Our growers carry crates, feed and spray cans along crop rows by hand and barrow. We want a small four-wheel-drive robot to carry them, led by a worker with a hand transmitter.

1. Carry 120 kg, with its centre up to 150 mm above a flat top. The top is at least 600 x 250 mm and no more than 500 mm off the ground.
2. Work on slopes of up to 8 degrees fully loaded and 15 degrees with 40 kg, and stay parked there without power.
3. Reach at least 4 km/h on the level. Use 24 V and 1,400 W of drive power. Run 1.5 hours fully loaded on level grass, and charge from our 24 V, 10 A chargers.
4. Pass a 750 mm gap, measure no more than 900 mm long, and clear stones 80 mm high. Turn round within a 1.2 m circle on the headland.
5. Weigh no more than 90 kg empty, so that two people can handle it on a ramp.
6. Take our 25 mm straps, which end in 8 mm wire hooks and are drawn hand-tight. The same points must take a 2 kN pull from a tow rope.
7. Live outdoors in rain, mud, cut grass and fertiliser dust, at up to 35 °C.
8. Obey a 2.4 GHz transmitter, and stop when the signal is lost. Carry a red emergency stop button to IEC 60947-5-5 that can be reached from behind.
9. When dead, be freed for pushing without tools.
10. Let our workshop adjust and exchange the drive with hand tools, leaving the chassis in one piece.
11. We need 30 a year. Works cost should stay under EUR 9,000 each, and tooling under EUR 5,000 in all.

# The design

**What the slopes and the headland ask**

I allow 80 kg for the robot, so it weighs 200 kg loaded. On 8 degrees the slope pulls 1,962 N x sin 8 = 273 N. With 40 kg on 15 degrees it pulls 305 N. Shared by four 340 mm tyres, that is 12 to 13 N m a wheel.

Turning is harder. A steered front axle at 35 degrees, even with a 390 mm wheelbase, needs an outer radius of at least 390 / sin 35 = 680 mm, too much for a 1.2 m circle. Steering all four wheels would fit, but adds four pivots and their drives. I steer by skidding: the robot spins inside a circle of about 1.0 m.

**Wheelbase: spin or stability**

At a sideways grip of 1, spinning takes 1,962 x 195 / 292 / 4 x 0.17 = 56 N m a wheel. The longest wheelbase that fits 900 mm, 560 mm, would take 80 N m. I choose 390 mm and a 584 mm track, which leaves 36 mm each side in the gap.

The price is stability. Loaded, the centre of mass lies about 442 mm up, so the robot tips lengthwise at atan(195 / 442) = 23.8 degrees. With 40 kg it is 29.7. The controller therefore limits the slope to suit the load chosen on the transmitter, and slows down as the limit nears.

**Four equal drives**

Each wheel has a 350 W, 3,000 rpm motor with a 19.5:1 gearbox. Driving the axle directly would give about 20 N m and 9.9 km/h: too weak and too fast. An 08B chain from 15 to 30 teeth doubles the ratio:

- Rated torque: 1.11 x 19.5 x 2 x 0.92 = 40 N m; peak 60 N m at the driver's 30 A.
- Speed: 77 rpm, or 4.9 km/h.
- Chain pull: 40 / 0.0607 = 660 N.

The chain also lifts the motor's underside 94 mm above the hull floor, away from water.

A spring-applied 1 N m brake on each rotor gives 39 N m at the wheel, so four hold 918 N if the tyres grip. Stronger ones would be worse: the leading pair already drags about 500 N, and with 40 kg on 15 degrees the trailing wheels lift at 650 N.

**Axles that take the skid**

On 8 degrees a downhill wheel carries about 640 N. A skid can add as much sideways at the ground. Two 6005 bearings stand 48 mm apart, and the outer one sees 640 x (81 + 170) / 48 = 3.3 kN, about half its static rating. The 25 mm C45 shaft bends at about 85 MPa there.

Both bearings sit in one turned 6061 housing, bolted through a 5 mm aluminium wheel plate. The plate joins hull and frame, so the thin hull wall doesn't carry the wheel alone.

The hub runs freely on the shaft and is driven by a 10 mm linch pin. At 60 N m the pin shears at 2,400 N / 78.5 mm² = 31 MPa. Its hole is the shaft's weakest section: about half of the skid's 640 N x 170 mm reaches it, so 54 N m / 490 mm³ = 110 MPa. The hole's edge about doubles this, reversing at every turn, so the shaft's fatigue life has to be worked out. Pull four pins by hand and the robot rolls, whatever the brakes do.

**A frame that carries, a hull that keeps dry**

A welded steel frame of 20 x 20 x 2 tube would weigh about 7 kg and need a jig. Slotted 20 x 20 aluminium rails weigh about 3 kg, need only sawing, drilling, tapping and a few milled slots, and take fittings anywhere along their slots.

The load stands on rails, not on sheet. Two extra cross rails under the lid pass 300 N into the top rails at each of their ends. The top rail then bends at 300 x 225 / 711 = 95 MPa at its screw bores. The folded side panel below stiffens it.

Fertiliser and mud decide for a hull of 1.5 mm stainless steel, laser-cut, folded and TIG welded. A moulded tub would exceed the tooling budget. Low down, the ends lean inward at 30 degrees from upright, and four capped drains sit in the floor's corners. A 2.5 mm aluminium deck closes the hull on a foam gasket and spreads the drivers' heat. As a welded hull is never quite true, the outer rails can move 1 mm each way before they are locked.

Four 4 mm stainless eyes sit under the overhanging ends. Each belongs to a rib welded inside the end wall. At 2 kN I estimate 175 MPa in the eye, still to be tested.

**Battery and heat**

A lead-acid battery of 1,280 Wh weighs about 37 kg and would put the robot at 106 kg. LiFePO4 of 25.6 V, 50 Ah weighs 11 kg. At an estimated 22 A it lasts 50 / 22 = 2.3 hours.

Motors and brakes lose an estimated 280 W. A fan moving 43 m³/h keeps the hull about 280 / (14.4 + 4.5) = 15 K above the day. Air enters through a filter in the rear wall and leaves through slots under a nose at the front.

**Stopping and signals**

The stop button's two contacts feed a safety relay, which cuts contactor, brakes and driver enables separately. Lost radio has the same effect through the control board. The button stands at the rear left corner in a printed ASA box: a mould for 30 a year would never pay. The aluminium white box shades radio, so one antenna stands on the right ledge and another inside the plastic stop box.

Four drivers at 19 A make 76 A, hence 16 mm² main leads and a 125 A fuse. Motor leads are 4 mm² and pass the deck in grommets. Wire saddles guide leads past the battery. No cable crosses a moving joint.

**Made and bought**

Sheet parts are laser-cut, and most are folded; shafts, hubs and housings are turned. Wheels, gearmotors, brakes, chains, chain wheels, bearings, drivers, battery and frame fittings are bought.

**Building and servicing it**

1. Weld the hull; fit switches, drains and axle units.
2. Hang the motor units in and join the chains.
3. Lower frame and deck on two guide pins, slide the outer rails out, and draw the deck down with 17 screws. Only then lock the wheel plates to the rails.
4. Fit electrics and battery, then white box, hubs, wheels and fan.

The white box lifts off after four screws and two outside plugs. To tension a chain, take the wheel off, slacken four screws and the jack screw's lock nut, and turn the jack screw through a hatch; the motor has 10 mm of upward travel. A motor unit leaves through the battery bay, with frame and deck in place.

**Check against the brief**

1. Load and top: met by calculation for a centred, steady load. The top is 304 x 720 mm, 443 mm up. Bumps and strap pull add to the top rails' 95 MPa and must be tested. Bare rails yield near 170 MPa, at 1.8 times the load, so the panels' share must be worked out first.
2. Slopes: climbing and parking met on paper, though on wet grass at 15 degrees tyre grip holds only 1.5 times the pull. Spinning with the full load on 8 degrees is missed: it can ask 56 + 12 = 68 N m of a wheel, above the 60 N m peak, so on firm ground the robot must turn in a wide arc or on the level. For spins the drivers' limit must therefore rise from 30 to 40 A, which gives about 60 x 40 / 30 = 80 N m; whether motor and gearbox bear twice their rated torque for those seconds has to be settled with their maker. To be tested.
3. Speed, voltage and power: met, with 4.9 km/h, 24 V and 4 x 350 W. The robot slows to 0.4 m/s at its slope limit. Running time of about two hours is to be tested. Charging: the circuit takes 10 A; whether the chargers' end voltage suits LiFePO4 is to be tested.
4. Size: met, at 678 mm wide and 800 long. Stones: the 91 mm under the drain caps leaves 11 for squashed tyres and sinking 22 mm lugs, so in soft soil this is missed; the floor must rise or the tyres grow. Turning circle: about 1.0 m, but a loaded spin takes 56 of the 60 N m peak at 30 A; to be tested.
5. Mass: the target estimate is 70 kg, but the pieces add up to about 80. Either meets 90; to be weighed.
6. Straps: the eyes' 14 mm holes take the hooks' wire, and the deck is notched for the webbing. The front eyes stand only 12 mm from the nose, so the hooks' width is to be tested there. Towing at 2 kN: to be tested in line; from the side it bends the 4 mm eyes at 2,000 x 15 / 75 = 400 MPa, above yield, so they need bracing.
7. Weather and heat: sealing, the 15 K rise and rust on hubs and linch pins to be tested. With all motors at rated torque the rise is 28 K, so 63 °C on a 35 °C day, which the battery's maker must allow.
8. Radio and stop: provided; loss of signal and stopping to be tested, and the button's certificate to IEC 60947-5-5 to be obtained.
9. Freeing: met on the level, with four hand-pulled pins. On a slope the robot must be chocked first. Two wheel chocks must therefore go with every robot, tied to the load's straps with a cord of their own, so that they come off by hand while the straps stay tight. They are set below the lower wheels before a pin is pulled, and a tow rope made fast uphill must hold the robot before they come away.
10. Service: met on paper for chains and motors, though to exchange a motor, its wheel, the white box and the battery must come off first. How tools reach the axle nuts and housing screws under the deck is still to be worked out.
11. Cost: not costed, nor is tooling with its welding jig; quotes must settle both before release. Standard rails, bought drives and processes without moulds serve it.

There is no suspension, so a wheel can lift on rough ground, and a rut about 100 mm deep can tip the robot on its steepest permitted slope. Safe work on rutted slopes is therefore missed. Both ends need anti-tip feet, within the 900 mm and clear of 80 mm stones; their reach and strength have to be worked out, and they may touch on steep ramps.

**Open points**

The model that follows doesn't have these yet:

- Anti-tip feet: no release without them.
- Wheel chocks and their cord: needed before the first delivery.
- Higher floor or larger tyres, for stones on soft soil: no release without one of them, and tipping has to be worked out again.
- Bracing of the eyes against a sideways tow: no release without it.
- 40 A limit for spins: to be cleared with the gearmotor's maker and set before the turning test, and no release without it.

design.py (build123d, millimetres) builds the pieces and their assembly, and ends with product, the parts list, where each made piece names the folder of its shop programs. Its other words: bodies: what moves as one, the first standing still; joins: how the copies of a body hold; joints: a tree, each at 0 in the pose drawn; holds_by: the pair that keeps a setting, or hand, or load; flexible: thin and springy; stops: copies that meet at the end of a range; couples: gears, screws, belts and cables; rolls: how it runs on the floor; cables: drawn only; order: each copy with the way it comes from, and how far; show: about six seconds of the product at work; along: threaded on before the wire is fixed; carries: the load of its use; yearly: how many are made in a year; spec: the ratings, loads, sizes and flows of such a product; drives: what moves each axis; tools: tool points with their payload; unit: two parts of one bought reducer or screw. Part 1 of 3:

FILE: design.py
"""Small four-wheel-drive farm robot: skid steering, four chain-driven tiller wheels, a frame of slotted rails
a stainless hull and a white box. x runs along the axles, the front is -y, so +x is the robot's left."""
import math

from build123d import *


# ---------------------------------------------------------------- sizes
SIDES = (1, -1)
CORNERS = ((1, -1), (-1, -1), (-1, 1), (1, 1))
WHEELS = ("front left", "front right", "rear right", "rear left")
CLEAR = {3: 3.4, 4: 4.5, 5: 5.5, 6: 6.6, 8: 9}  # clearance holes, ISO 273
PITCH = {3: 0.5, 4: 0.7, 5: 0.8, 6: 1, 8: 1.25}
CLINCH = {3: (4.2, 6.3, 1.5), 4: (5.4, 7.9, 2), 5: (6.4, 8.7, 2)}  # clinch nuts: hole, body, height
SHEET, BEND = 1.5, 1.5  # folded sheet and its inside radius
NOTCH = SHEET + BEND + 1  # relief where two folds meet
FOAM_T, FOAM_GAP = 3, 2  # closed-cell foam and the gap that it seals: squeezed by a third

# Wheels: 3.50-6 tiller tyres on 2.50 x 6 inch split rims
WHEELBASE, TRACK = 390, 584
TYRE_D, TYRE_W, CARCASS_D, LUGS = 340, 94, 296, 9
BEAD_D, RIM_W, RIM_D, RIM_T, RIM_BORE = 152, 64, 186, 2, 44.5
RIM_BOLT_CIRCLE, VALVE_Z = 114, 19
WHEEL_CIRCLE = 80
TREADS = ((1, 14), (-1, 2), (1, 0), (-1, 10))  # way and angle of each tyre's lugs
AXLE_U, AXLE_Z = WHEELBASE / 2, TYRE_D / 2  # u: along the robot, away from its middle

# Frame: 20 x 20 profile with 6 mm slots
RAIL, SLOT, LIP, SLOT_ROOM, SLOT_DEPTH, CORE, CORE_THREAD, HEAD_ROOM = 20, 6, 2, 12, 6, 4.2, 10, 9
DECK_TOP, DECK_W = 330, 460
BOX_W, BOX_L, BOX_H = 300, 720, 110
STUB_Y = (-290, 325)
CUBE_WALL, CUBE_BORE = 2.4, 10.5
GUSSET, GUSSET_WALL, GUSSET_HOLE = 30, 3, 18
SPARE_NUT_X = 107
HULL_PLAY = 1  # slots let the frame follow the welded hull by this much each way
RAIL_Z, RAIL_X, RAIL_Y = DECK_TOP - RAIL / 2, (BOX_W - RAIL) / 2, (BOX_L - RAIL) / 2
BOX_TOP, WALL_X = DECK_TOP + BOX_H, DECK_W / 2
TOP_Z, OUTER_X = BOX_TOP - RAIL / 2, WALL_X - RAIL / 2
LONG_L, CROSS_L, POST_L = BOX_L - 2 * RAIL, BOX_W - 2 * RAIL, BOX_H - RAIL
STUB_L, OUTER_L = (DECK_W - BOX_W) / 2, STUB_Y[1] - STUB_Y[0] - RAIL
POST_Z = DECK_TOP + POST_L / 2

# White box
LID_RIM, TRIM_DROP, TRIM_W, TRIM_WRAP, PANEL_FLANGE = 22, 13, 23, 9, 20
LID_STUDS, TRIM_STUDS, POST_STUDS = (-250, 0, 250), (-90, 90), (-22, 22)
LID_LAP, FOLD_PLAY, PANEL_PLAY, BOX_SEAL_W = 2, 0.6, 0.15, 14
PANEL_L = LONG_L - 2 * PANEL_PLAY
BEARER_Y = (-115, 115)  # two more cross rails carry the load on the lid

# Hull
HULL_L, KNEE_Z, HULL_FLANGE = 600, 203, 22
FLOOR_Z, SLOPE = 95, 30
NOSE_W, NOSE_D, NOSE_Z = 172, 30, (205, 302)
DECK_T = 2.5
DECK_Z, END_Y = DECK_TOP - RAIL, HULL_L / 2
HULL_TOP = DECK_Z - DECK_T - FOAM_GAP
FLOOR_Y = END_Y - (KNEE_Z - FLOOR_Z) * math.tan(math.radians(SLOPE))
HULL_SCREWS = [(x, sy * 288) for sy, row in ((-1, (-118, 0, 118)), (1, (-118, -60, 60, 118))) for x in row]
SIDE_SCREWS_Y = (-250, -125, 0, 125, 250)  # sunk in the outer rails' top slots, they draw rail and deck down on the gasket's long sides
SIDE_SCREWS = [(sx * OUTER_X, y) for sx in SIDES for y in SIDE_SCREWS_Y]
RAIL_SCREWS_Y, CROSS_SCREWS_X = (-255, -100, 100, 255), (-70, 70)
DECK_PINS, DECK_PIN = [(73, sy * 288) for sy in (-1, 1)], (5, 12)  # guide the deck onto the hull
EYE_X, EYE_Z, EYE_REACH, EYE_D, EYE_HOLE = 100, 285, 15, 28, 14  # eyes for straps and tow rope under both overhangs
EYE_T, EYE_RIB, EYE_PLAY, STRAP_WAY = 4, (16, 10), 0.2, (36, 8)  # rib: deep, and how far in it follows the slope; the deck's notch for a 25 mm strap: wide, deep
EYES = [(sx * EYE_X, sy) for sx, sy in CORNERS]
PANEL_Z, CHARGE_X, RESET_X, STOP_SOCKET_X, ANTENNA_SOCKET_X, ISOLATOR_SCREWS = 252, -70, 70, 138, 165, 30  # rear wall
FAN_X, FAN_W, FAN_T, FAN_BORE, FAN_PITCH = -167, 80, 38, 76, 71.5  # 80 mm fan in the rear wall
FAN_PLATE, FAN_PLATE_PITCH, FAN_WINDOW = (118, 96), (100, 72), FAN_W + 1.5  # the fan comes out through the wall on its plate
GRILLE_W, GRILLE_SEAT, GRILLE_H, COVER_H, COVER_WALL, COVER_PLAY = 84, 2, 7, 10, 1.5, 0.2
HOOK_W, HOOK_L, HOOK_Z, HOOK_BARB = 14, 12, 2.5, 0.5  # the filter cover's two hooks
VENT, VENT_PITCH, VENTS, VENT_Y = (8, 18), 10, 16, 12.5  # the air leaves under the nose
OUTLET, SCREEN_LAP, SCREEN_T = (142, 64), 8, 0.6  # the front wall's screened opening into the nose
DRAIN_AT, DRAIN_D, DRAIN_H, LIMBER = (210, 220), 16, 4, (15, 10)  # a drain in each corner of the floor; limber holes: wide, high
DRAINS = [(sx * DRAIN_AT[0], sy * DRAIN_AT[1]) for sx, sy in CORNERS]
FAN_PLATE_HOLES = [(sx * FAN_PLATE_PITCH[0] / 2, sz * FAN_PLATE_PITCH[1] / 2) for sx, sz in CORNERS]
FAN_HOLES = [(sx * FAN_PITCH / 2, sz * FAN_PITCH / 2) for sx, sz in CORNERS]

# Ledges
LEDGE_X, LEDGE_HALF, LEDGE_SCREWS = (BOX_W / 2, WALL_X - RAIL - 2), 80, (-63, -21, 21, 63)
HATCH_U, HATCH_L, HATCH_W, HATCH_LIP = 170, 176, 56, 8
HATCH_X = (BOX_W / 2 + WALL_X - RAIL) / 2
HATCH_OPENING, HATCH_SEAL_W, HATCH_SCREWS, LEDGE_FOOT = (36, 124), 6, (18, 75), (197, 60)
HATCH_HOLES = [(sx * HATCH_SCREWS[0], sy * HATCH_SCREWS[1]) for sx, sy in CORNERS]
HATCH_NUTS = [(sx * HATCH_X + x, sy * HATCH_U + y) for sx, sy in CORNERS for x, y in HATCH_HOLES]

# Wheel plates
PLATE_T, PLATE_SCREWS = 5, (92, 168, 244)
FOOT_SCREWS = ((160, 106), (222, 106),  # tie the plate's lower edge to the hull beside its floor
               (107, 284), (107, 270))
PLATE_OUTLINE = ((82, 329), (82, 312), (57, 279), (46, 223), (60, 183), (140, 97), (236, 97), (293, 210), (255, 310), (255, 329))
STANDOFF_U, STANDOFF_Z = (65, 224), (244, 268)  # the outer pair lies behind the tyre
STANDOFFS = [(u, z) for u in STANDOFF_U for z in STANDOFF_Z]
FLANGE_X = WALL_X + PLATE_T

# Axle unit, measured outward from the wheel plate
SHAFT_D, BEARING_D, BEARING_W, SPACER_L = 25, 47, 12, 36  # bearing 6005
SPIGOT_D, SPIGOT_PLAY, FLANGE_D, FLANGE_T, HOUSING_CIRCLE = 60, 0.6, 108, 18, 80
HOUSING_THREAD, SEAT_TIGHT = 12, 0.01  # blind threads; the bearing seats are k6
HOUSING_Z, LIP_D = (-33, 43), 41
CIRCLIP_GROOVE = (49.5, 1.85)  # DIN 472 for a 47 bore
ORING_D, ORING_CORD, ORING_GROOVE = 95, 2, (2.7, 1.5)
COLLAR_D, SEAL_D, SEAL_Z, SEAL_W = 30, 52, 35, 7
HUB_Z, HUB_L, HUB_D, HUB_T, SKIRT = 45, 45, 98, 8, (63, 69, 10)
HUB_NECK, HUB_PLAY, HUB_FLOAT = (38, 15), 0.05, 0.2  # neck: across, where it starts; the hub is a running fit with end play
DRIVE_PIN_D, DRIVE_PIN_HOLE, DRIVE_PIN_Z, BAIL_D = 10, 10.1, 67, 2.5
HUB_WASHER, SPACER_EDGE = (36, 5, 0.5), 0.3  # washer: across, thick, edge
NUT_D, NUT_PITCH, NUT_THREAD, SLIP = 20, 1.5, 14, 0.02
KEY, KEY_L, KEY_DEPTH, KEYWAY_TO = (8, 7), 25, 4, 15.8  # DIN 6885 for a 25 shaft
BEARING_Z = SPACER_L / 2 + BEARING_W

# Chain drive, ISO 606 08B
CHAIN_P, ROLLER_D, SEAT_R, TOOTH_W, CHAIN_IN, LINK_H, LINK_T, LINKS = 12.7, 8.51, 4.35, 7.2, 7.75, 11.8, 1.6, 40
SPROCKET, PINION = (30, 126.1, 33, 127), (15, 65.5, 17.4, 124)  # teeth, outside, flank radius, seating angle
SPROCKET_HUB, PINION_HUB = (60, 30), (45, 28)  # across, overall length
CENTRES, CHAIN_ANGLE = 106.8, 42
TAKE_UP = (-3, 10)  # the motor drops to join the chain, and rises until the chain has worn 2.5 %
SPROCKET_SPACER_L = 5
OUTPUT_D, PINION_KEY, PINION_KEY_L, PINION_KEY_DEPTH, PINION_KEYWAY_TO = 20, (6, 6), 25, 3.5, 12.8  # DIN 6885 for a 20 shaft
PINION_WASHER = (CLEAR[6], 28, 2)
PINION_U = AXLE_U - CENTRES * math.cos(math.radians(CHAIN_ANGLE))
PINION_Z = AXLE_Z + CENTRES * math.sin(math.radians(CHAIN_ANGLE))
PINION_TURN = 180 - CHAIN_ANGLE + 180 / PINION[0]
TEETH_X = FLANGE_X - BEARING_Z - SPROCKET_SPACER_L  # outer face of both chain wheels
CHAIN_X = TEETH_X - TOOTH_W / 2
SPROCKET_Z = TEETH_X - SPROCKET_HUB[1] - FLANGE_X  # the face that the nut bears on
KEY_Z = SPROCKET_Z + 1 + SPROCKET_HUB[1] / 2

# Gearmotor with brake and encoder
MOTOR_X, MOTOR_PLATE_T, MOTOR_PLATE_Z = 164, 4, (198, 288)
STANDOFF_D, STANDOFF_BORE, STANDOFF_SPIGOT, STANDOFF_EDGE = 15, 7, (9, 3.5), 0.4
FORK_W, FORK_FINGER, FORK_Z = 9.4, 9, 226
CLAMP_BAR = (18, 6)  # wide, thick
JACK_X, JACK_L, JACK_TAB = 182, 35, (30, 293)  # tab: reach, top
MOTOR_D, MOTOR_L, GEARCASE_D, GEARCASE_L, OFFSET, GEAR_RATIO = 101, 112, 76, 34, 42, 19.5
MOTOR_SCREWS = ((-10, 29), (-10, -29), (66, 30), (66, -30))
BOSS_D, MOTOR_LEAD_Z = 32, -92
BRAKE_D, BRAKE_L, BRAKE_CIRCLE, BRAKE_TURN = 64, 28, 54, -120
TAIL_D, TAIL_L, TAIL_FLAT = 10, 38, 4.2
ENCODER_D, ENCODER_L, ENCODER_SCREWS, MAGNET = 40, 14, ((0, 15), (0, -15)), (20, 3, 9)  # magnet ring: across, from, to
MOTOR_U, BELL_X = PINION_U + OFFSET, MOTOR_X - MOTOR_L
STANDOFF_L = WALL_X - SHEET - MOTOR_X - MOTOR_PLATE_T

# Battery
BATTERY, BATTERY_SOCKET, BATTERY_HANDLE_X = (200, 170, 225), (46, -20, 22), 82  # socket: x, y, height
PLUG, PLUG_IN, PLUG_POLES = (46, 20, 63), 20, 20  # two-pole 120 A plug: its size, how far it goes in, pitch of its leads
TRAY, TRAY_H, RIB, ROD_Y, ROD_L, BAR_W = (206, 173), 30, (40, 22), 99, 210, 30  # rib: high, flanges
TRAY_Z = FLOOR_Z + SHEET
BATTERY_TOP = TRAY_Z + SHEET + BATTERY[2]
BAY = (220, 220)

# Electrics on the deck
BOARD, BOARD_Y, BOARD_T, BOARD_LIFT = (110, 150), -189, 1.6, 10
BOARD_HOLES = [(x, y) for x in (-49, 49) for y in (-69, 0, 69)] + [(0, -52), (0, 52)]
SOCKET_X, SOCKET_Y, WHEEL_SOCKETS = 47, 67, {"driver": 54, "encoder": 37, "brake": 22}
SOCKETS = {"fan": (-38, SOCKET_Y), "contactor": (-28, SOCKET_Y), "inhibit": (-17, SOCKET_Y), "supply": (-5, SOCKET_Y), "safety": (14, SOCKET_Y), "receiver": (35, SOCKET_Y),
           "computer": (-20, -SOCKET_Y), "converter": (20, -SOCKET_Y), "tilt": (35, -SOCKET_Y)}
DRIVER_AT, DRIVER_SCREWS, DRIVER_SOCKETS = (92, 163), 39, {"signal": -22, "supply": 4, "motor": 22}
UNITS = {"Fuse block": ((0, 300), 33, 4), "Auxiliary fuse block": ((0, 165), 26, 4), "Main fuse": ((36, 160), 35, 4), "Contactor": ((-90, 296), 28, 4),
         "Safety relay": ((-40, 178), 55, 4), "Receiver": ((97, 292), 24, 3), "Converter": ((40, -300), 33, 3), "Attitude sensor": ((98, -290), 22, 3)}  # middle, half the screws' pitch, screw
COMPUTER_AT, COMPUTER_HOLES = (-55, -298), [(sx * 36, sy * 22) for sx, sy in CORNERS]
ANTENNA_AT, GROMMET_D, MOTOR_GROMMET = (-190, 268), 24, (72, 240)
POWER_GROMMETS, SIGNAL_GROMMET, AUXILIARY_GROMMET = ((36, 218), (0, 222)), (34, 252), (-28, 255)
GROMMETS = [(sx * MOTOR_GROMMET[0], sy * MOTOR_GROMMET[1]) for sx, sy in CORNERS] + [*POWER_GROMMETS, SIGNAL_GROMMET, AUXILIARY_GROMMET]
CLIP_Y, CLIP_X, CLIP_WAY, CLIP_T = 60, 122, (10, 337, 400), 1.5  # the clips' opening: wide, from, to
BOARD_Z = DECK_Z - DECK_T + BOARD_LIFT
BOARD_SPOTS = [(x, BOARD_Y + y) for x, y in BOARD_HOLES]
COMPUTER_SPOTS = [(COMPUTER_AT[0] + x, COMPUTER_AT[1] + y) for x, y in COMPUTER_HOLES]
DECK_NUTS = {4: [(sx * LEDGE_FOOT[0], sy * LEDGE_FOOT[1]) for sx, sy in CORNERS]
             + [(sx * DRIVER_AT[0], sy * DRIVER_AT[1] + k * DRIVER_SCREWS) for sx, sy in CORNERS for k in SIDES], 3: []}
for (unit_x, unit_y), unit_half, unit_screw in UNITS.values():
    DECK_NUTS[unit_screw] += [(unit_x, unit_y + k * unit_half) for k in SIDES]
DECK_SCREWS = [(sx * RAIL_X, y) for sx in SIDES for y in RAIL_SCREWS_Y] + [(x, sy * RAIL_Y) for sy in (-1, 1) for x in CROSS_SCREWS_X]

# Stop box, measured from the button's axis
STOP_AT, STOP_W, STOP_H, STOP_WALL, STOP_FLOOR, BUTTON_HOLE = (153, 410, 348), 50, 90, 3, 3, 22.3  # 22 mm panel hole, IEC 60947-5-1
STOP_ARM = (-41, -3, -47, 8)  # its back bears on the trims, in front of the post
STOP_CAP_SCREWS, STOP_GLAND, GLAND_NUT = ((-33, -15), (-33, -38)), (-15, -32), (12, 15, 4)
STOP_SCREW_X, STOP_SCREW_Z, STOP_PAD = -34, (15, 64), (14, 77)
AERIAL, AERIAL_Z, COAX_AT, COAX_HOLE = (12, 40, 1), 66, (-14, -13), 10  # the antenna in the stop box; its plug passes the hole in the floor
STOP_BACK = BOX_L / 2 + SHEET - STOP_AT[1]
BUTTON_D, BUTTON_TRAVEL = 40, 4

UP = (Align.CENTER, Align.CENTER, Align.MIN)
DOWN = (Align.CENTER, Align.CENTER, Align.MAX)
X, Y, Z = Vector(1, 0, 0), Vector(0, 1, 0), Vector(0, 0, 1)


# ---------------------------------------------------------------- sketches that several pieces share
def half_section(*points):
    """(radius, z) points, to be revolved about z."""
    with BuildSketch(Plane.XZ) as section:
        Polygon(*points, align=None)
    return section.sketch


def folded(plane, *points, t=SHEET, r=BEND):
    """Section of a folded sheet that lies to the left of the line through the points."""
    near = [Vector(*p) for p in points]
    ways = [(b - a).normalized() for a, b in zip(near, near[1:])]
    left = [Vector(-w.Y, w.X) for w in ways]
    far = [near[0] + left[0] * t, *(p + (m + n) * (t / (1 + m.dot(n))) for p, m, n in zip(near[1:], left, left[1:])), near[-1] + left[-1] * t]
    with BuildSketch(plane) as section:
        Polygon(*near, *reversed(far), align=None)
        for k in range(1, len(near) - 1):
            turns_left = ways[k - 1].cross(ways[k]).Z > 0
            fillet(section.vertices().sort_by_distance(near[k])[0], r + t if turns_left else r)
            fillet(section.vertices().sort_by_distance(far[k])[0], r if turns_left else r + t)
    return section.sketch


def channel(plane, width, height):
    return folded(plane, (-width / 2, height), (-width / 2, 0), (width / 2, 0), (width / 2, height))


def facing(point, way, x_dir=None):
    return Location(Plane(point, x_dir=x_dir, z_dir=way))


def on_circle(across, count, start=0):
    return [(across / 2 * math.cos(a), across / 2 * math.sin(a)) for a in (math.radians(start + 360 * k / count) for k in range(count))]


# ---------------------------------------------------------------- frame
def rail_section():
    face, floor = RAIL / 2, RAIL / 2 - SLOT_DEPTH
    half = [(SLOT / 2, face), (SLOT / 2, face - LIP), (SLOT_ROOM / 2, face - LIP), (SLOT_ROOM / 2, face - LIP - 1), (SLOT / 2, floor)]
    with BuildSketch() as section:
        RectangleRounded(RAIL, RAIL, 1.5)
        with PolarLocations(0, 4):
            Polygon(*half, *[(-x, y) for x, y in reversed(half)], align=None, mode=Mode.SUBTRACT)
        Circle(CORE / 2, mode=Mode.SUBTRACT)
    return section.sketch


def rail(length, ends=SIDES, holes=(), sunk=(), play=0):
    """A rail along z with M5 in its core; cross holes along y, and sunk ones along x, opened down to the slot's floor and drawn out by play each way."""
    with BuildPart() as part:
        extrude(rail_section(), amount=length / 2, both=True)
        with Locations(*[facing((0, 0, end * length / 2), Z * end) for end in ends]):
            Hole(2.5, CORE_THREAD)
        for z in holes:
            with Locations(facing((0, RAIL / 2, z), Y)):
                Hole(CLEAR[5] / 2, RAIL)
        for z in sunk:
            with Locations(facing((RAIL / 2, 0, z), X)):
                CounterBoreHole(CLEAR[5] / 2, HEAD_ROOM / 2, SLOT_DEPTH, RAIL)
            for across, deep in ((HEAD_ROOM, SLOT_DEPTH), (CLEAR[5], RAIL)) if play else ():
                with BuildSketch(Plane((RAIL / 2, 0, z), x_dir=Z, z_dir=X)):
                    SlotCenterToCenter(2 * play, across)
                extrude(amount=-deep, mode=Mode.SUBTRACT)
    return part.part


RAILS = {"Inner rail": dict(length=LONG_L, sunk=STUB_Y), "Cross rail": dict(length=CROSS_L),
         "Outer rail": dict(length=OUTER_L, sunk=[y - sum(STUB_Y) / 2 for y in SIDE_SCREWS_Y], play=HULL_PLAY),
         "Stub rail": dict(length=STUB_L, ends=(-1,), sunk=((STUB_L - RAIL) / 2,), play=HULL_PLAY), "Post": dict(length=POST_L, holes=POST_STUDS),
         "Top rail": dict(length=LONG_L, holes=LID_STUDS, sunk=BEARER_Y), "Top cross rail": dict(length=CROSS_L, holes=TRIM_STUDS)}


def make_inner_rail():
    return rail(**RAILS["Inner rail"])


def make_outer_rail():
    return rail(**RAILS["Outer rail"])


def make_cross_rail():
    return rail(**RAILS["Cross rail"])


def make_stub_rail():
    return rail(**RAILS["Stub rail"])


def make_post():
    return rail(**RAILS["Post"])


def make_top_rail():
    return rail(**RAILS["Top rail"])


def make_top_cross_rail():
    return rail(**RAILS["Top cross rail"])


def make_deck():
    """Closes the hull, floors the ledges and carries the electrics; its top is z = 0."""
    with BuildPart() as part:
        with BuildSketch() as plan:
            Rectangle(DECK_W - 3, HULL_L)
            Rectangle(BOX_W - 4, LONG_L - 2)
            Rectangle(CROSS_L - 2, BOX_L - 4)
            with Locations(*[(x, sy * (BOX_L / 2 - 2)) for x, sy in EYES]):
                Rectangle(STRAP_WAY[0], 2 * STRAP_WAY[1], mode=Mode.SUBTRACT)  # the straps turn over the rail's round corner, clear of this edge
            fillet(plan.vertices(), 3)
            RectangleRounded(*BAY, 10, mode=Mode.SUBTRACT)  # battery bay
            with Locations(*[(sx * HATCH_X, sy * HATCH_U) for sx, sy in CORNERS]):
                RectangleRounded(*HATCH_OPENING, 8, mode=Mode.SUBTRACT)  # to oil and tension the chains
            guided = HULL_SCREWS + DECK_PINS
            for d, spots in ((CLEAR[5], DECK_SCREWS + [p for p in guided if p[1] < 0]), (CLINCH[4][0], DECK_NUTS[4] + HATCH_NUTS),
                             (CLINCH[3][0], DECK_NUTS[3] + BOARD_SPOTS + COMPUTER_SPOTS), (GROMMET_D, GROMMETS), (CLEAR[6], [ANTENNA_AT] + SIDE_SCREWS)):
                with Locations(*spots):
                    Circle(d / 2, mode=Mode.SUBTRACT)
            with Locations(*[p for p in guided if p[1] > 0]):
                SlotCenterToCenter(2 * HULL_PLAY, CLEAR[5], rotation=90, mode=Mode.SUBTRACT)
        extrude(amount=-DECK_T)
    return part.part


def make_chain_hatch():
    """Its rims keep it flat on the gasket."""
    with BuildPart() as part:
        extrude(channel(Plane.YZ, HATCH_L, HATCH_LIP), amount=HATCH_W / 2 - NOTCH, both=True)
        extrude(channel(Plane.XZ, HATCH_W, HATCH_LIP), amount=HATCH_L / 2 - NOTCH, both=True)
        with Locations(*[(x, y, SHEET) for x, y in HATCH_HOLES]):
            Hole(CLEAR[4] / 2, SHEET)
    return part.part


def make_hatch_gasket():
    with BuildPart() as part:
        with BuildSketch():
            RectangleRounded(*[size + 2 * HATCH_SEAL_W for size in HATCH_OPENING], 8 + HATCH_SEAL_W)
            RectangleRounded(*HATCH_OPENING, 8, mode=Mode.SUBTRACT)
        extrude(amount=FOAM_T / 2, both=True)
    return part.part


def make_ledge_bracket():
    with BuildPart() as part:
        extrude(folded(Plane.XZ, (0, RAIL - 1), (0, 0), (LEDGE_X[1] - LEDGE_X[0], 0)), amount=LEDGE_HALF, both=True)
        with Locations(*[facing((SHEET, y, RAIL / 2), X) for y in LEDGE_SCREWS]):
            Hole(CLEAR[5] / 2, SHEET)
        with Locations(*[(LEDGE_FOOT[0] - LEDGE_X[0], k * LEDGE_FOOT[1], SHEET) for k in SIDES]):
            Hole(CLEAR[4] / 2, SHEET)
    return part.part


# ---------------------------------------------------------------- white box
def make_lid():
    """Its underside is z = 0; flush clinch studs hold it from inside."""
    half = BOX_W / 2 + FOLD_PLAY + SHEET
    with BuildPart() as part:
        extrude(folded(Plane.XZ, (half, SHEET - LID_RIM), (half, SHEET), (-half, SHEET), (-half, SHEET - LID_RIM)), amount=LONG_L / 2 + LID_LAP, both=True)
        Box(2 * (half - NOTCH), BOX_L, SHEET, align=UP)  # its ends cover the top cross rails and run on under the trims
        with Locations(*[(sx * RAIL_X, y, SHEET) for sx in SIDES for y in LID_STUDS]):
            Hole(2.5, SHEET)
        with Locations(*[(x, sy * RAIL_Y, SHEET) for sy in SIDES for x in TRIM_STUDS]):
            Hole(CLEAR[5] / 2, SHEET)
    return part.part


def make_side_panel():
    """Its face is x = 0, and z = 0 is the top of the frame; the flanges lie on top rail and seal, and are bedded against the posts."""
    with BuildPart() as part:
        extrude(folded(Plane.XZ, (-PANEL_FLANGE, FOAM_GAP), (0, FOAM_GAP), (0, POST_L), (-PANEL_FLANGE, POST_L)), amount=PANEL_L / 2 - NOTCH, both=True)
        ends = folded(Plane.XY.offset(FOAM_GAP + NOTCH), (-PANEL_FLANGE, -PANEL_L / 2), (0, -PANEL_L / 2), (0, PANEL_L / 2), (-PANEL_FLANGE, PANEL_L / 2))
        extrude(ends, amount=POST_L - FOAM_GAP - 2 * NOTCH, dir=Z)
        with Locations(*[(-RAIL / 2, y, POST_L) for y in LID_STUDS], *[facing((-RAIL / 2, k * PANEL_L / 2, POST_L / 2 + z), Y * k) for k in SIDES for z in POST_STUDS]):
            Hole(CLEAR[5] / 2, SHEET)
    return part.part


def box_seal(length):
    with BuildPart() as part:
        Box(BOX_SEAL_W, length, FOAM_T)
    return part.part


def make_side_seal():
    return box_seal(LONG_L)


def make_end_seal():
    return box_seal(CROSS_L)


def end_panel(more=()):
    """Its face is z = 0, and y = 0 is the top of the frame; the flange between the posts lies on the seal."""
    top = BOX_H - 2
    with BuildPart() as part:
        extrude(folded(Plane.YZ, (top, 0), (FOAM_GAP, 0), (FOAM_GAP, -PANEL_FLANGE)), amount=CROSS_L / 2 - 1, both=True)
        with Locations((0, top, 0)):
            Box(BOX_W - 3, top - FOAM_GAP - NOTCH, SHEET, align=(Align.CENTER, Align.MAX, Align.MAX))
        for d, spots in ((CLEAR[5], [(sx * RAIL_X, POST_L / 2 + z) for sx in SIDES for z in POST_STUDS]), *more):
            with Locations(*spots):
                Hole(d / 2, SHEET)
    return part.part


def make_front_panel():
    return end_panel()


def make_rear_panel():
    spot = lambda z: (-STOP_AT[0] - STOP_SCREW_X, STOP_AT[2] + z - DECK_TOP)
    return end_panel([(CLEAR[4], [spot(z) for z in STOP_SCREW_Z])])  # the stop box's screws


def make_top_trim():
    """Lies on the lid's end above the top cross rail, whose middle is y = 0, and laps over the end panel."""
    edge = RAIL / 2 + 2 * SHEET
    with BuildPart() as part:
        extrude(folded(Plane.YZ, (edge, -TRIM_DROP - SHEET), (edge, SHEET), (-RAIL / 2, SHEET)), amount=BOX_W / 2 + 1, both=True)
        with Locations(*[(x, 0, SHEET) for x in TRIM_STUDS]):
            Hole(2.5, SHEET)
    return part.part


CORNER_TRIM_Z = (DECK_TOP - POST_Z, BOX_TOP - TRIM_DROP - 0.5 - POST_Z)


def corner_trim(side):
    """About the post's axis: it clamps the end panel and wraps round the corner."""
    out, front = RAIL / 2 + FOLD_PLAY + SHEET, RAIL / 2 + 2 * SHEET
    line = [(side * out, front - TRIM_WRAP), (side * out, front), (side * (out - TRIM_W), front)]
    with BuildPart() as part:
        extrude(folded(Plane.XY.offset(CORNER_TRIM_Z[0]), *line[::side]), amount=CORNER_TRIM_Z[1] - CORNER_TRIM_Z[0], dir=Z)
        with Locations(*[facing((0, front, z), Y) for z in POST_STUDS]):
            Hole(2.5, SHEET)
    return part.part


def make_corner_trim():
    return corner_trim(1)


def make_corner_trim_mirrored():
    return corner_trim(-1)


def stop_plan():
    x0, x1, y0, y1 = STOP_ARM
    with BuildSketch() as plan:
        Rectangle(STOP_W, STOP_W)
        with Locations(((x0 + x1) / 2, (y0 + y1) / 2)):
            Rectangle(x1 - x0, y1 - y0)
        fillet(plan.vertices(), 3)
    return plan.sketch


def make_stop_box():
    inside, (pad_w, pad_h) = STOP_W - 2 * STOP_WALL, STOP_PAD
    with BuildPart() as part:
        extrude(stop_plan(), amount=STOP_H)
        with Locations((STOP_SCREW_X, STOP_BACK + 3, 0)):
            Box(pad_w, 6, pad_h, align=UP)  # bears on the rear panel beside the trims
        with BuildSketch(Plane.XY.offset(STOP_FLOOR)):
            RectangleRounded(inside, inside, 2)
            with Locations((STOP_GLAND[0], STOP_GLAND[1] + 4)):
                RectangleRounded(GLAND_NUT[1] + 0.6, 30, 2)  # cable way, which also keeps the gland's nut from turning
        extrude(amount=STOP_H, mode=Mode.SUBTRACT)
        with Locations((*STOP_GLAND, STOP_FLOOR)):
            Hole(GLAND_NUT[0] / 2 + 0.2, STOP_FLOOR)  # for the M12 gland
        with Locations((inside / 4, inside / 4, STOP_FLOOR)):
            Hole(1.5, STOP_FLOOR)  # drain
        with Locations(*[(x, y, STOP_H) for x, y in STOP_CAP_SCREWS]):
            Hole(2, 8)  # M3 inserts
        with Locations(*[facing((STOP_SCREW_X, STOP_BACK, z), -Y) for z in STOP_SCREW_Z]):
            Hole(2.5, 11)  # M4 inserts
        with Locations((*COAX_AT, STOP_FLOOR)):
            Hole(COAX_HOLE / 2, STOP_FLOOR)  # for the antenna's lead
    return part.part


def make_stop_cap():
    spigot = STOP_W - 2 * STOP_WALL - 0.6
    with BuildPart() as part:
        extrude(stop_plan(), amount=STOP_WALL)
        chamfer(part.faces().sort_by(Axis.Z)[-1].edges(), 0.8)
        with BuildSketch():
            RectangleRounded(spigot, spigot, 2)
            RectangleRounded(spigot - 4.8, spigot - 4.8, 1, mode=Mode.SUBTRACT)
        extrude(amount=-3)  # locates it in the box
        with Locations((0, 0, STOP_WALL)):
            Hole(BUTTON_HOLE / 2, STOP_WALL)
            with Locations(*STOP_CAP_SCREWS):
                Hole(CLEAR[3] / 2, STOP_WALL)
    return part.part


# ---------------------------------------------------------------- hull
HULL_LINE = [(-END_Y, HULL_TOP), (-END_Y, KNEE_Z), (-FLOOR_Y, FLOOR_Z), (FLOOR_Y, FLOOR_Z), (END_Y, KNEE_Z), (END_Y, HULL_TOP)]
REAR_HOLES = [(0, 22.5), (ISOLATOR_SCREWS, CLEAR[5]), (-ISOLATOR_SCREWS, CLEAR[5]), (CHARGE_X, 16.3), (RESET_X, 12.3), (STOP_SOCKET_X, 12.3), (ANTENNA_SOCKET_X, CLEAR[6])]


def make_belly():
    """Front wall, floor and rear wall in one; the sides stand inside it and are TIG welded all round."""
    ear, relief_z = WALL_X - HULL_FLANGE, HULL_TOP - NOTCH
    with BuildPart() as part:
        extrude(folded(Plane.YZ, (HULL_FLANGE - END_Y, HULL_TOP), *HULL_LINE, (END_Y - HULL_FLANGE, HULL_TOP)), amount=WALL_X, both=True)
        with Locations(*[(sx * (ear - SHEET + 20), 0, relief_z) for sx in SIDES]):
            Box(40, HULL_L + 2, 10, align=UP, mode=Mode.SUBTRACT)  # room for the sides' flanges
        with Locations(*[(sx * (ear + WALL_X) / 2, sy * (END_Y - SHEET / 2), relief_z) for sx, sy in CORNERS]):
            Box(HULL_FLANGE, SHEET, HULL_TOP - relief_z, align=UP)
        with BuildSketch(Plane.XZ.offset(END_Y)):
            with Locations((0, sum(NOSE_Z) / 2)):
                RectangleRounded(*OUTLET, 10)  # opens into the nose
        extrude(amount=-SHEET, mode=Mode.SUBTRACT)
        for x, d in REAR_HOLES:
            with Locations(facing((x, END_Y, PANEL_Z), Y)):
                Hole(d / 2, SHEET)
        with BuildSketch(Plane((FAN_X, END_Y, PANEL_Z), x_dir=X, z_dir=Y)):
            RectangleRounded(FAN_WINDOW, FAN_WINDOW, 2)
            with Locations(*FAN_PLATE_HOLES):
                Circle(CLINCH[4][0] / 2)
        extrude(amount=-SHEET, mode=Mode.SUBTRACT)
        with Locations(*[(x, sy * (END_Y - SHEET / 2), EYE_Z) for x, sy in EYES]):
            Box(EYE_T + EYE_PLAY, SHEET, EYE_D + EYE_PLAY, mode=Mode.SUBTRACT)
        with Locations(*[(x, y, TRAY_Z) for x, y in DRAINS]):
            Hole(DRAIN_D / 2, SHEET)
        for d, spots in ((CLINCH[5][0], HULL_SCREWS), (DECK_PIN[0] + 0.1, DECK_PINS)):
            with Locations(*[(x, y, HULL_TOP) for x, y in spots]):
                Hole(d / 2, SHEET)
    return part.part


def drive_holes():
    """(u, z, across) of the holes that wheel plate and hull side have in common."""
    bolts = [(AXLE_U + u, AXLE_Z + z, CLEAR[8]) for u, z in on_circle(HOUSING_CIRCLE, 4, 45)]
    return [(AXLE_U, AXLE_Z, SPIGOT_D + SPIGOT_PLAY), *bolts, *[(u, z, CLEAR[6]) for u, z in STANDOFFS]]


def make_hull_side():
    """Its outer face is x = 0."""
    with BuildPart() as part:
        extrude(folded(Plane.XZ, (0, FLOOR_Z), (0, HULL_TOP), (-HULL_FLANGE, HULL_TOP)), amount=END_Y - SHEET, both=True)
        with BuildSketch(Plane.YZ) as outline:
            Polygon((-END_Y, DECK_TOP), *HULL_LINE[1:-1], (END_Y, DECK_TOP), align=None)
            offset(amount=-SHEET, kind=Kind.INTERSECTION)
            fillet(outline.vertices().filter_by(lambda v: v.Y < HULL_TOP), BEND)
        extrude(amount=HULL_FLANGE + 1, both=True, mode=Mode.INTERSECT)
        for u, z, d in drive_holes() + [(u, z, CLINCH[5][0]) for u, z in FOOT_SCREWS]:
            with Locations(*[facing((0, sy * u, z), X) for sy in SIDES]):
                Hole(d / 2, SHEET)
        with Locations(*[(OUTER_X - WALL_X, y, HULL_TOP) for y in SIDE_SCREWS_Y]):
            Hole(CLINCH[5][0] / 2, SHEET)
    return part.part


def make_nose():
    """A tray whose face is z = 0 and whose rims are welded to the front wall; it turns the cooling air downward."""
    high = NOSE_Z[1] - NOSE_Z[0]
    with BuildPart() as part:
        extrude(channel(Plane.XZ, NOSE_W, NOSE_D), amount=high / 2 - NOTCH, both=True)
        extrude(channel(Plane.YZ, high, NOSE_D), amount=NOSE_W / 2 - NOTCH, both=True)
        with Locations(*[(sx * (NOSE_W - SHEET) / 2, 0, NOTCH) for sx in SIDES]):
            Box(SHEET, high - 0.6, NOSE_D - NOTCH, align=UP)  # ears that close the corners
        with BuildSketch(Plane((0, high / 2, NOSE_D - VENT_Y), x_dir=X, z_dir=Y)):
            with GridLocations(VENT_PITCH, 1, VENTS, 1):
                RectangleRounded(*VENT, 2)
        extrude(amount=-SHEET, mode=Mode.SUBTRACT)
    return part.part


def make_hull_gasket():
    with BuildPart() as part:
        with BuildSketch():
            RectangleRounded(DECK_W - 3, HULL_L - 3, 2)
            RectangleRounded(DECK_W - 2 * HULL_FLANGE + 2, HULL_L - 2 * HULL_FLANGE + 2, 4, mode=Mode.SUBTRACT)
            with Locations(*HULL_SCREWS, *SIDE_SCREWS):
                Circle(CLINCH[5][1] / 2 + 0.4, mode=Mode.SUBTRACT)
            with Locations(*DECK_PINS):
                Circle(CLEAR[5] / 2, mode=Mode.SUBTRACT)
        extrude(amount=FOAM_T / 2, both=True)
    return part.part


def make_lashing_eye():
    """A rib that is welded inside the end wall, from below the knee up to the top flange, where the hull screws beside it pass its pull to the deck.
    The eye stands out through a slot, in the plane of the strap; 2 kN along the strap give it 175 MPa and the wall 165. x = 0 is the wall's outer face, y = 0 the eye's height."""
    (deep, toe), top, r, corner = EYE_RIB, HULL_TOP - SHEET - EYE_Z, EYE_D / 2, BEND + 0.5
    knee = KNEE_Z + SHEET * math.tan(math.radians(SLOPE / 2)) - EYE_Z
    slope = lambda inward: (-SHEET - inward, knee - inward / math.tan(math.radians(SLOPE)))
    with BuildPart() as part:
        with BuildSketch():
            with BuildLine():
                Polyline((EYE_REACH, r), (-SHEET, r), (-SHEET, top - corner), (-SHEET - corner, top), (-SHEET - deep, top), (-SHEET - deep, slope(toe)[1]),
                         slope(toe), slope(corner / 2), (-SHEET, knee + corner), (-SHEET, -r), (EYE_REACH, -r))
                ThreePointArc((EYE_REACH, -r), (EYE_REACH + r, 0), (EYE_REACH, r))
            make_face()
            with Locations((EYE_REACH, 0)):
                Circle(EYE_HOLE / 2, mode=Mode.SUBTRACT)
        extrude(amount=EYE_T / 2, both=True)
    return part.part


def make_fan_plate():
    """Carries fan and filter. Four screws from outside draw it down on the bodies of the wall's clinch nuts."""
    with BuildPart() as part:
        with BuildSketch():
            RectangleRounded(*FAN_PLATE, 4)
            Circle(FAN_BORE / 2, mode=Mode.SUBTRACT)
            with Locations(*FAN_HOLES, *FAN_PLATE_HOLES):
                Circle(CLEAR[4] / 2, mode=Mode.SUBTRACT)
        extrude(amount=DECK_T)
    return part.part


def make_fan_gasket():
    with BuildPart() as part:
        with BuildSketch():
            RectangleRounded(*[size - 2 for size in FAN_PLATE], 3)
            RectangleRounded(FAN_WINDOW, FAN_WINDOW, 2, mode=Mode.SUBTRACT)
            with Locations(*FAN_PLATE_HOLES):
                Circle(CLINCH[4][1] / 2 + 0.4, mode=Mode.SUBTRACT)
        extrude(amount=FOAM_T / 2, both=True)
    return part.part


def make_wheel_plate():
    """About the axle; turned over, it serves all four corners."""
    with BuildPart() as part:
        with BuildSketch() as plan:
            Polygon(*[(u - AXLE_U, z - AXLE_Z) for u, z in PLATE_OUTLINE], align=None)
            fillet(plan.vertices(), 4)
            for u, z, d in drive_holes() + [(u, z, CLEAR[5]) for u, z in FOOT_SCREWS]:
                with Locations((u - AXLE_U, z - AXLE_Z)):
                    Circle(d / 2, mode=Mode.SUBTRACT)
            with Locations(*[(u - AXLE_U, RAIL_Z - AXLE_Z) for u in PLATE_SCREWS]):
                SlotCenterToCenter(2 * HULL_PLAY, CLEAR[5], rotation=90, mode=Mode.SUBTRACT)
        extrude(amount=PLATE_T / 2, both=True)
    return part.part


def make_battery_tray():
    """Lies between the floor ribs; its rims hold the battery sideways."""
    with BuildPart() as part:
        extrude(channel(Plane.XZ, TRAY[0], TRAY_H), amount=TRAY[1] / 2, both=True)
        with GridLocations(*TRAY, 2, 2):
            Box(2 * LIMBER[1], 2 * LIMBER[0], LIMBER[1], align=UP, mode=Mode.SUBTRACT)  # limber holes
    return part.part


def make_floor_rib():
    """A channel from one hull side to the other, which carries floor and battery; its back is y = 0. The two put the battery's bounce near 100 Hz, the lugs beat at 23."""
    high, flange = RIB
    with BuildPart() as part:
        extrude(folded(Plane.YZ, (flange, high), (0, high), (0, 0), (flange, 0)), amount=WALL_X - SHEET, both=True)
        with Locations((0, ROD_Y - TRAY[1] / 2, high)):
            Hole(CLINCH[5][0] / 2, SHEET)
        with Locations(*[(sx * (WALL_X - SHEET), flange / 2, 0) for sx in SIDES]):
            Box(2 * LIMBER[0], flange, LIMBER[1], align=UP, mode=Mode.SUBTRACT)  # limber holes: water runs on to the drains
    return part.part


def make_battery_bar():
    with BuildPart() as part:
        extrude(channel(Plane.YZ, BAR_W, 10), amount=ROD_Y + 9, both=True)
        with Locations(*[(k * ROD_Y, 0, SHEET) for k in SIDES]):
            Hole(CLEAR[5] / 2, SHEET)
    return part.part


# ---------------------------------------------------------------- axle unit; z points outward, away from the robot's middle
def make_bearing_housing():
    (z0, z1), spigot, bore, flange = HOUSING_Z, SPIGOT_D / 2, BEARING_D / 2, FLANGE_D / 2
    seal, groove, groove_end = SEAL_D / 2, CIRCLIP_GROOVE[0] / 2, BEARING_Z + CIRCLIP_GROOVE[1]
    with BuildPart() as part:
        revolve(half_section((LIP_D / 2, z0), (spigot - 1, z0), (spigot, z0 + 1), (spigot, 0), (flange - 0.5, 0), (flange, 0.5), (flange, FLANGE_T - 1),
                             (flange - 1, FLANGE_T), (spigot, FLANGE_T), (spigot, z1 - 1), (spigot - 1, z1), (seal + 0.6, z1), (seal, z1 - 1), (seal, SEAL_Z),
                             (bore + 0.5, SEAL_Z), (bore, SEAL_Z - 0.5), (bore, groove_end),
                             (groove, groove_end), (groove, BEARING_Z), (bore, BEARING_Z), (bore, -BEARING_Z), (LIP_D / 2, -BEARING_Z)), Axis.Z)
        with BuildSketch():
            Circle(ORING_D / 2 + ORING_GROOVE[0])
            Circle(ORING_D / 2, mode=Mode.SUBTRACT)
        extrude(amount=ORING_GROOVE[1], mode=Mode.SUBTRACT)
        with Locations(*[facing((x, y, 0), -Z) for x, y in on_circle(HOUSING_CIRCLE, 4, 45)]):
            Hole(4, HOUSING_THREAD)  # M8, blind, so that no water passes the O-ring by
    return part.part


SHAFT_Z = (SPROCKET_Z + 1 - NUT_THREAD, HUB_Z + HUB_L + HUB_FLOAT)
NUT_RELIEF = (17.7, 3)
SHAFT_END_THREAD = 13


def make_axle_shaft():
    (z0, z1), seat, slip, nut, collar = SHAFT_Z, (SHAFT_D + SEAT_TIGHT) / 2, (SHAFT_D - SLIP) / 2, NUT_D / 2, COLLAR_D / 2
    shoulder, relief, journal = SPROCKET_Z + 1, NUT_RELIEF[0] / 2, (SHAFT_D - HUB_PLAY) / 2
    with BuildPart() as part:
        revolve(half_section((0, z0), (nut - 1.2, z0), (nut, z0 + 1.2), (nut, shoulder - NUT_RELIEF[1]), (relief, shoulder - NUT_RELIEF[1]), (relief, shoulder),
                             (slip - 0.5, shoulder), (slip, shoulder + 0.5), (slip, -BEARING_Z - 1), (seat, -BEARING_Z - 1), (seat, BEARING_Z), (collar, BEARING_Z),
                             (collar, HUB_Z - 2), (collar - 0.7, HUB_Z), (journal, HUB_Z), (journal, z1 - 1), (journal - 1, z1), (0, z1)), Axis.Z)
        with BuildSketch(Plane.YZ.offset(SHAFT_D / 2 - KEY_DEPTH)):
            with Locations((0, KEY_Z)):
                SlotOverall(KEY_L, KEY[0], rotation=90)
        extrude(amount=KEY_DEPTH, mode=Mode.SUBTRACT)
        with Locations(facing((SHAFT_D / 2, 0, DRIVE_PIN_Z), X)):
            Hole(DRIVE_PIN_HOLE / 2, SHAFT_D)
        with Locations((0, 0, z1)):
            Hole(4, SHAFT_END_THREAD)  # M8
    return part.part


SPACERS = {"Inner spacer": (SHAFT_D + 0.2, 31), "Outer spacer": (42, BEARING_D - 0.2)}


def sleeve(bore, outside, length, edge=0):
    with BuildPart() as part:
        with BuildSketch():
            Circle(outside / 2)
            Circle(bore / 2, mode=Mode.SUBTRACT)
        extrude(amount=length)
        if edge:
            chamfer(part.edges().filter_by(GeomType.CIRCLE), edge)
    return part.part


def make_inner_spacer():
    return sleeve(*SPACERS["Inner spacer"], SPACER_L, SPACER_EDGE)


def make_outer_spacer():
    return sleeve(*SPACERS["Outer spacer"], SPACER_L, SPACER_EDGE)


def make_sprocket_spacer():
    return sleeve(*SPACERS["Inner spacer"], SPROCKET_SPACER_L, SPACER_EDGE)


HUB_FACE = TRACK / 2 - RIM_T - FLANGE_X - HUB_Z
HUB_PILOT = RIM_BORE - 0.4


def make_hub():
    """z = 0 bears on the shaft's collar; the skirt runs over the housing's nose and keeps grass from the seal.
    A linch pin drives it, as on a tiller. With the four pins pulled, by hand from outside, the wheels run free on their greased shafts, and a dead robot is pushed or towed."""
    neck, bore, pilot, flange, back = HUB_NECK[0] / 2, SHAFT_D / 2, HUB_PILOT / 2, HUB_D / 2, HUB_FACE - HUB_T
    inner, outer, deep = SKIRT[0] / 2, SKIRT[1] / 2, SKIRT[2]
    with BuildPart() as part:
        revolve(half_section((bore + 0.5, 0), (inner, 0), (inner, -deep), (outer - 0.5, -deep), (outer, 0.5 - deep), (outer, back), (flange - 0.5, back), (flange, back + 0.5),
                             (flange, HUB_FACE - 0.5), (flange - 0.5, HUB_FACE), (pilot, HUB_FACE), (pilot, HUB_NECK[1] - 0.5), (pilot - 0.5, HUB_NECK[1]),
                             (neck, HUB_NECK[1]), (neck, HUB_L - 1), (neck - 1, HUB_L), (bore, HUB_L), (bore, 0.5)), Axis.Z)
        with Locations(facing((neck, 0, DRIVE_PIN_Z - HUB_Z), X)):
            Hole(DRIVE_PIN_HOLE / 2, 2 * neck)
        with Locations(*[(x, y, HUB_FACE) for x, y in on_circle(WHEEL_CIRCLE, 4, 45)]):
            Hole(4, HUB_T)  # M8
    return part.part


def make_hub_washer():
    return sleeve(CLEAR[8], *HUB_WASHER)


# ---------------------------------------------------------------- motor unit
def motor_plate(side):
    """About the pinion's axis; z = 0 is the face under the gearmotor. Its two forks drop over the standoffs' spigots, and the unit then hangs on its jack screw.
    To tension the chain: wheel off, slacken the four screws in the wheel plate, turn the jack screw through the chain hatch, and tighten again."""
    (inner, outer), (low, top), (reach, tab_top), t = STANDOFF_U, MOTOR_PLATE_Z, JACK_TAB, MOTOR_PLATE_T
    half, crotch = FORK_W / 2 + FORK_FINGER, STANDOFF_Z[1] - TAKE_UP[0]
    about = lambda u, z: (u - PINION_U, side * (z - PINION_Z))
    outline = [(inner - half, FORK_Z), (inner - half, top), (outer - half - NOTCH, top), (outer - half - NOTCH, tab_top - 3 * t), (outer + half, tab_top - 3 * t), (outer + half, FORK_Z),
               (outer - half, FORK_Z), (outer - half - 18, low), (inner + half + 18, low), (inner + half, FORK_Z)]
    with BuildPart() as part:
        with BuildSketch() as plan:
            Polygon(*[about(*p) for p in outline[::-side]], align=None)
            fillet(plan.vertices().filter_by(lambda v: v.X < outer - half - NOTCH - PINION_U - 1 or side * v.Y < 0), 2)
            for u in STANDOFF_U:
                SlotCenterPoint(about(u, FORK_Z), about(u, crotch), FORK_W, mode=Mode.SUBTRACT)
                Polygon(*[about(u + a, FORK_Z + b) for a, b in ((-FORK_W / 2 - 2, 0), (FORK_W / 2 + 2, 0), (0, FORK_W + 4))][::side], align=None, mode=Mode.SUBTRACT)  # lead-in
            Circle(BOSS_D / 2 + 0.15, mode=Mode.SUBTRACT)
            with Locations(*MOTOR_SCREWS):
                Circle(CLEAR[6] / 2, mode=Mode.SUBTRACT)
        extrude(amount=t)
        tab = [(about(outer, z)[1], depth) for z, depth in ((tab_top - 3 * t, 0), (tab_top, 0), (tab_top, reach))]
        extrude(folded(Plane.YZ.offset(outer - PINION_U), *tab[::side], t=t, r=t), amount=half, both=True)
        with Locations(facing(jack_spot(side), Y * side)):
            Hole(3, t)  # M6
    return part.part


def jack_spot(side):
    return (STANDOFF_U[1] - PINION_U, side * (JACK_TAB[1] - PINION_Z), JACK_X - MOTOR_X)


def make_motor_plate():
    return motor_plate(1)


def make_motor_plate_mirrored():
    return motor_plate(-1)


def make_standoff():
    """A tube that is welded to the hull side; z = 0 is the shoulder that the motor plate slides on."""
    bore, outside, spigot, deep, edge = STANDOFF_BORE / 2, STANDOFF_D / 2, STANDOFF_SPIGOT[0] / 2, STANDOFF_SPIGOT[1], STANDOFF_EDGE
    with BuildPart() as part:
        revolve(half_section((bore, -deep), (spigot - edge, -deep), (spigot, edge - deep), (spigot, 0), (outside - edge, 0), (outside, edge),
                             (outside, STANDOFF_L), (bore, STANDOFF_L)), Axis.Z)
    return part.part


CLAMP_HOLES = [(0, z - sum(STANDOFF_Z) / 2) for z in STANDOFF_Z]

def make_clamp_bar():
    """The nut of one pair of screws: it draws a fork of the motor plate against its two standoffs."""
    with BuildPart() as part:
        with BuildSketch():
            SlotCenterToCenter(STANDOFF_Z[1] - STANDOFF_Z[0], CLAMP_BAR[0], rotation=90)
            with Locations(*CLAMP_HOLES):
                Circle(3, mode=Mode.SUBTRACT)  # M6
        extrude(amount=CLAMP_BAR[1])
    return part.part


def make_control_board():
    with BuildPart() as part:
        with BuildSketch():
            Rectangle(*BOARD)
            with Locations(*BOARD_HOLES):
                Circle(1.6, mode=Mode.SUBTRACT)
        extrude(amount=BOARD_T)
    return part.part


# ---------------------------------------------------------------- bought: wheels
TYRE_INSIDE = ((90, 24), (116, 38), (135, 29), (141, 0))


def make_tyre():
    bead, half, crown, side = BEAD_D / 2, RIM_W / 2, TYRE_D / 2, TYRE_W / 2
    flip = lambda p: (p[0], -p[1])
    with BuildPart() as tread:
        with BuildSketch(Plane.XZ):
            with BuildLine():
                Polyline((crown - 11, -side), (122, -side), (108, -39), (108, 39), (122, side), (crown - 11, side))
                ThreePointArc((crown - 11, side), (crown, 0), (crown - 11, -side))
            make_face()
        revolve(axis=Axis.Z)
    lugs = []
    for way in SIDES:
        with BuildPart() as lug:
            for r, w in ((102, 19), (crown + 3, 5)):
                with BuildSketch(Plane.YZ.offset(r)):
                    with BuildLine():
                        front = ThreePointArc((-30 - w, -2 * way), (-1 - w, 22 * way), (20 - w, 54 * way))
                        back = ThreePointArc((-30 + w, -9 * way), (1 + w, 17 * way), (20 + w, 54 * way))
                        Line(front @ 0, back @ 0)
                        Line(front @ 1, back @ 1)
                    make_face()
            loft(ruled=True)
            add(tread.part, rotation=(0, 0, 180), mode=Mode.INTERSECT)
        lugs.append(lug.part)
    with BuildPart() as part:
        with BuildSketch(Plane.XZ):
            with BuildLine():
                wall = ((RIM_D / 2 - 5, half), (117, 45), (141, 35))
                Polyline(wall[0], (bead + 2, half), (bead, half - 2), (bead, -half + 2), (bead + 2, -half), flip(wall[0]))
                ThreePointArc(*wall)
                ThreePointArc(wall[2], (CARCASS_D / 2, 0), flip(wall[2]))
                ThreePointArc(*map(flip, wall))
            make_face()
        revolve(axis=Axis.Z)
        for k, lug in enumerate(lugs):
            with PolarLocations(0, LUGS, 5 + k * 180 / LUGS):
                add(lug)
        for way in SIDES:
            revolve(half_section(*[(r, z * way) for r, z in ((128, side + 1), (crown, side - 6), (crown, side + 1))][::way]), Axis.Z, mode=Mode.SUBTRACT)
        revolve(air_space(bead - 1, 0), Axis.Z, mode=Mode.SUBTRACT)
    return part.part


def air_space(start, less):
    """Section of the room in the tyre, from the radius start outward, made smaller by less."""
    a, b, c, d = [(r - less * (r > 120), z - less * (z > 0)) for r, z in TYRE_INSIDE]
    flip = lambda p: (p[0], -p[1])
    with BuildSketch(Plane.XZ) as section:
        with BuildLine():
            Polyline(a, (start, a[1]), (start, -a[1]), flip(a))
            ThreePointArc(a, b, c)
            ThreePointArc(c, d, flip(c))
            ThreePointArc(*map(flip, (a, b, c)))
        make_face()
    return section.sketch


def make_inner_tube():
    with BuildPart() as part:
        revolve(air_space(BEAD_D / 2, 0), Axis.Z)
        with Locations(facing((0, BEAD_D / 2 + 1, VALVE_Z), -Y)):
            Cylinder(3.5, 24, align=UP)
        revolve(air_space(BEAD_D / 2 + 1.5, 1.5), Axis.Z, mode=Mode.SUBTRACT)
    return part.part


def rim_half(valve):
    bead, half = BEAD_D / 2, RIM_W / 2
    with BuildPart() as part:
        revolve(folded(Plane.XZ, (RIM_BORE / 2, 0), (bead - 8, 0), (bead, 10), (bead, half), (RIM_D / 2 - 5, half), (RIM_D / 2, half + 5), t=RIM_T, r=2), Axis.Z)
        with Locations(*[(x, y, RIM_T) for x, y in on_circle(WHEEL_CIRCLE, 4, 45)]):
            Hole(CLEAR[8] / 2, RIM_T)
        with Locations(*[(x, y, RIM_T) for x, y in on_circle(RIM_BOLT_CIRCLE, 4, 45)]):
            Hole(3.1, RIM_T)
        if valve:
            with Locations(facing((0, bead - 1, VALVE_Z), Y)):
                Hole(4, 3)
    return part.part


def make_outer_rim_half():
    return rim_half(valve=True)


def make_inner_rim_half():
    return rim_half(valve=False)


def make_rim_bolt():
    """The bolt and nut that hold the halves of a rim together, as the wheel is sold."""
    with BuildPart() as part:
        Cylinder(3, 16)
        for z, high in ((RIM_T, 5), (-RIM_T - 6, 6)):
            with BuildSketch(Plane.XY.offset(z)):
                RegularPolygon(5, 6, major_radius=False, rotation=30)
            extrude(amount=high)
    return part.part


# ---------------------------------------------------------------- bought: drive
BAIL_R = HUB_NECK[0] / 2 + BAIL_D / 2 - 0.04


def make_drive_pin():
    """A linch pin for tubes, about the hub's axis; its bail is hinged in the head."""
    neck, r = HUB_NECK[0] / 2, DRIVE_PIN_D / 2
    with BuildPart() as part:
        revolve(half_section((0, -neck - 2), (r - 1, -neck - 2), (r, -neck - 1), (r, neck), (r + 1.5, neck), (r + 1.5, neck + 5), (0, neck + 5)), Axis.Z)
        add(make_drive_pin_bail(), mode=Mode.SUBTRACT)
    return part.part


def make_drive_pin_bail():
    """Spring wire that is snapped round the hub's neck."""
    with BuildPart() as part:
        with BuildSketch(Plane.XZ):
            with Locations((0, BAIL_R)):
                Circle(BAIL_D / 2)
        revolve(axis=Axis.X, revolution_arc=160)
    return part.part


def keyway(width, to):
    with BuildSketch() as section:
        Rectangle(to, width, align=(Align.MIN, Align.CENTER))
    return section.sketch


def pitch_radius(teeth):
    return CHAIN_P / 2 / math.sin(math.pi / teeth)


def gap_points(teeth, outside, flank, seating):
    """One flank of the tooth gap that lies on +x: the seat's end, the flank's centre, and where the flank has just left the blank."""
    half, roller = math.radians(seating / 2), Vector(pitch_radius(teeth), 0)
    centre = roller + Vector(-math.cos(half), math.sin(half)) * (SEAT_R + flank)
    reach, far = outside / 2 + 0.3, centre.length
    angle = math.atan2(centre.Y, centre.X) - math.acos((reach ** 2 + far ** 2 - flank ** 2) / (2 * reach * far))
    return roller + Vector(-math.cos(half), math.sin(half)) * SEAT_R, centre, Vector(math.cos(angle), math.sin(angle)) * reach


def tooth_gaps(teeth, outside, flank, seating):
    seat, _, tip = gap_points(teeth, outside, flank, seating)
    with BuildSketch() as gap:
        with BuildLine():
            ThreePointArc(seat, (pitch_radius(teeth) - SEAT_R, 0), (seat.X, -seat.Y))
            RadiusArc(seat, tip, -flank)
            RadiusArc((seat.X, -seat.Y), (tip.X, -tip.Y), flank)
            Polyline(tip, (outside / 2 + 2, 0), (tip.X, -tip.Y))
        make_face()
    with BuildSketch() as gaps:
        with PolarLocations(0, teeth):
            add(gap.sketch)
    return gaps.sketch


TOOTH_LEAD = (4, 1)  # the teeth's sides taper over this height by this much


def chain_wheel(wheel, hub, bore, key_w, keyway_to):
    """z = 0 is the teeth's middle plane; the hub stands toward -z."""
    r, w, back, (high, lean) = wheel[1] / 2, TOOTH_W / 2, TOOTH_W / 2 - hub[1], TOOTH_LEAD
    with BuildPart() as part:
        revolve(half_section((bore / 2 + 0.5, back), (hub[0] / 2 - 1, back), (hub[0] / 2, back + 1), (hub[0] / 2, -w), (r - high, -w), (r, lean - w), (r, w - lean), (r - high, w),
                             (bore / 2 + 0.5, w), (bore / 2, w - 0.5), (bore / 2, back + 0.5)), Axis.Z)
        extrude(tooth_gaps(*wheel), amount=TOOTH_W, both=True, mode=Mode.SUBTRACT)
        extrude(keyway(key_w, keyway_to), amount=hub[1], both=True, mode=Mode.SUBTRACT)
    return part.part


def make_sprocket():
    return chain_wheel(SPROCKET, SPROCKET_HUB, SHAFT_D, KEY[0], KEYWAY_TO)


def make_pinion():
    return chain_wheel(PINION, PINION_HUB, OUTPUT_D, PINION_KEY[0], PINION_KEYWAY_TO)
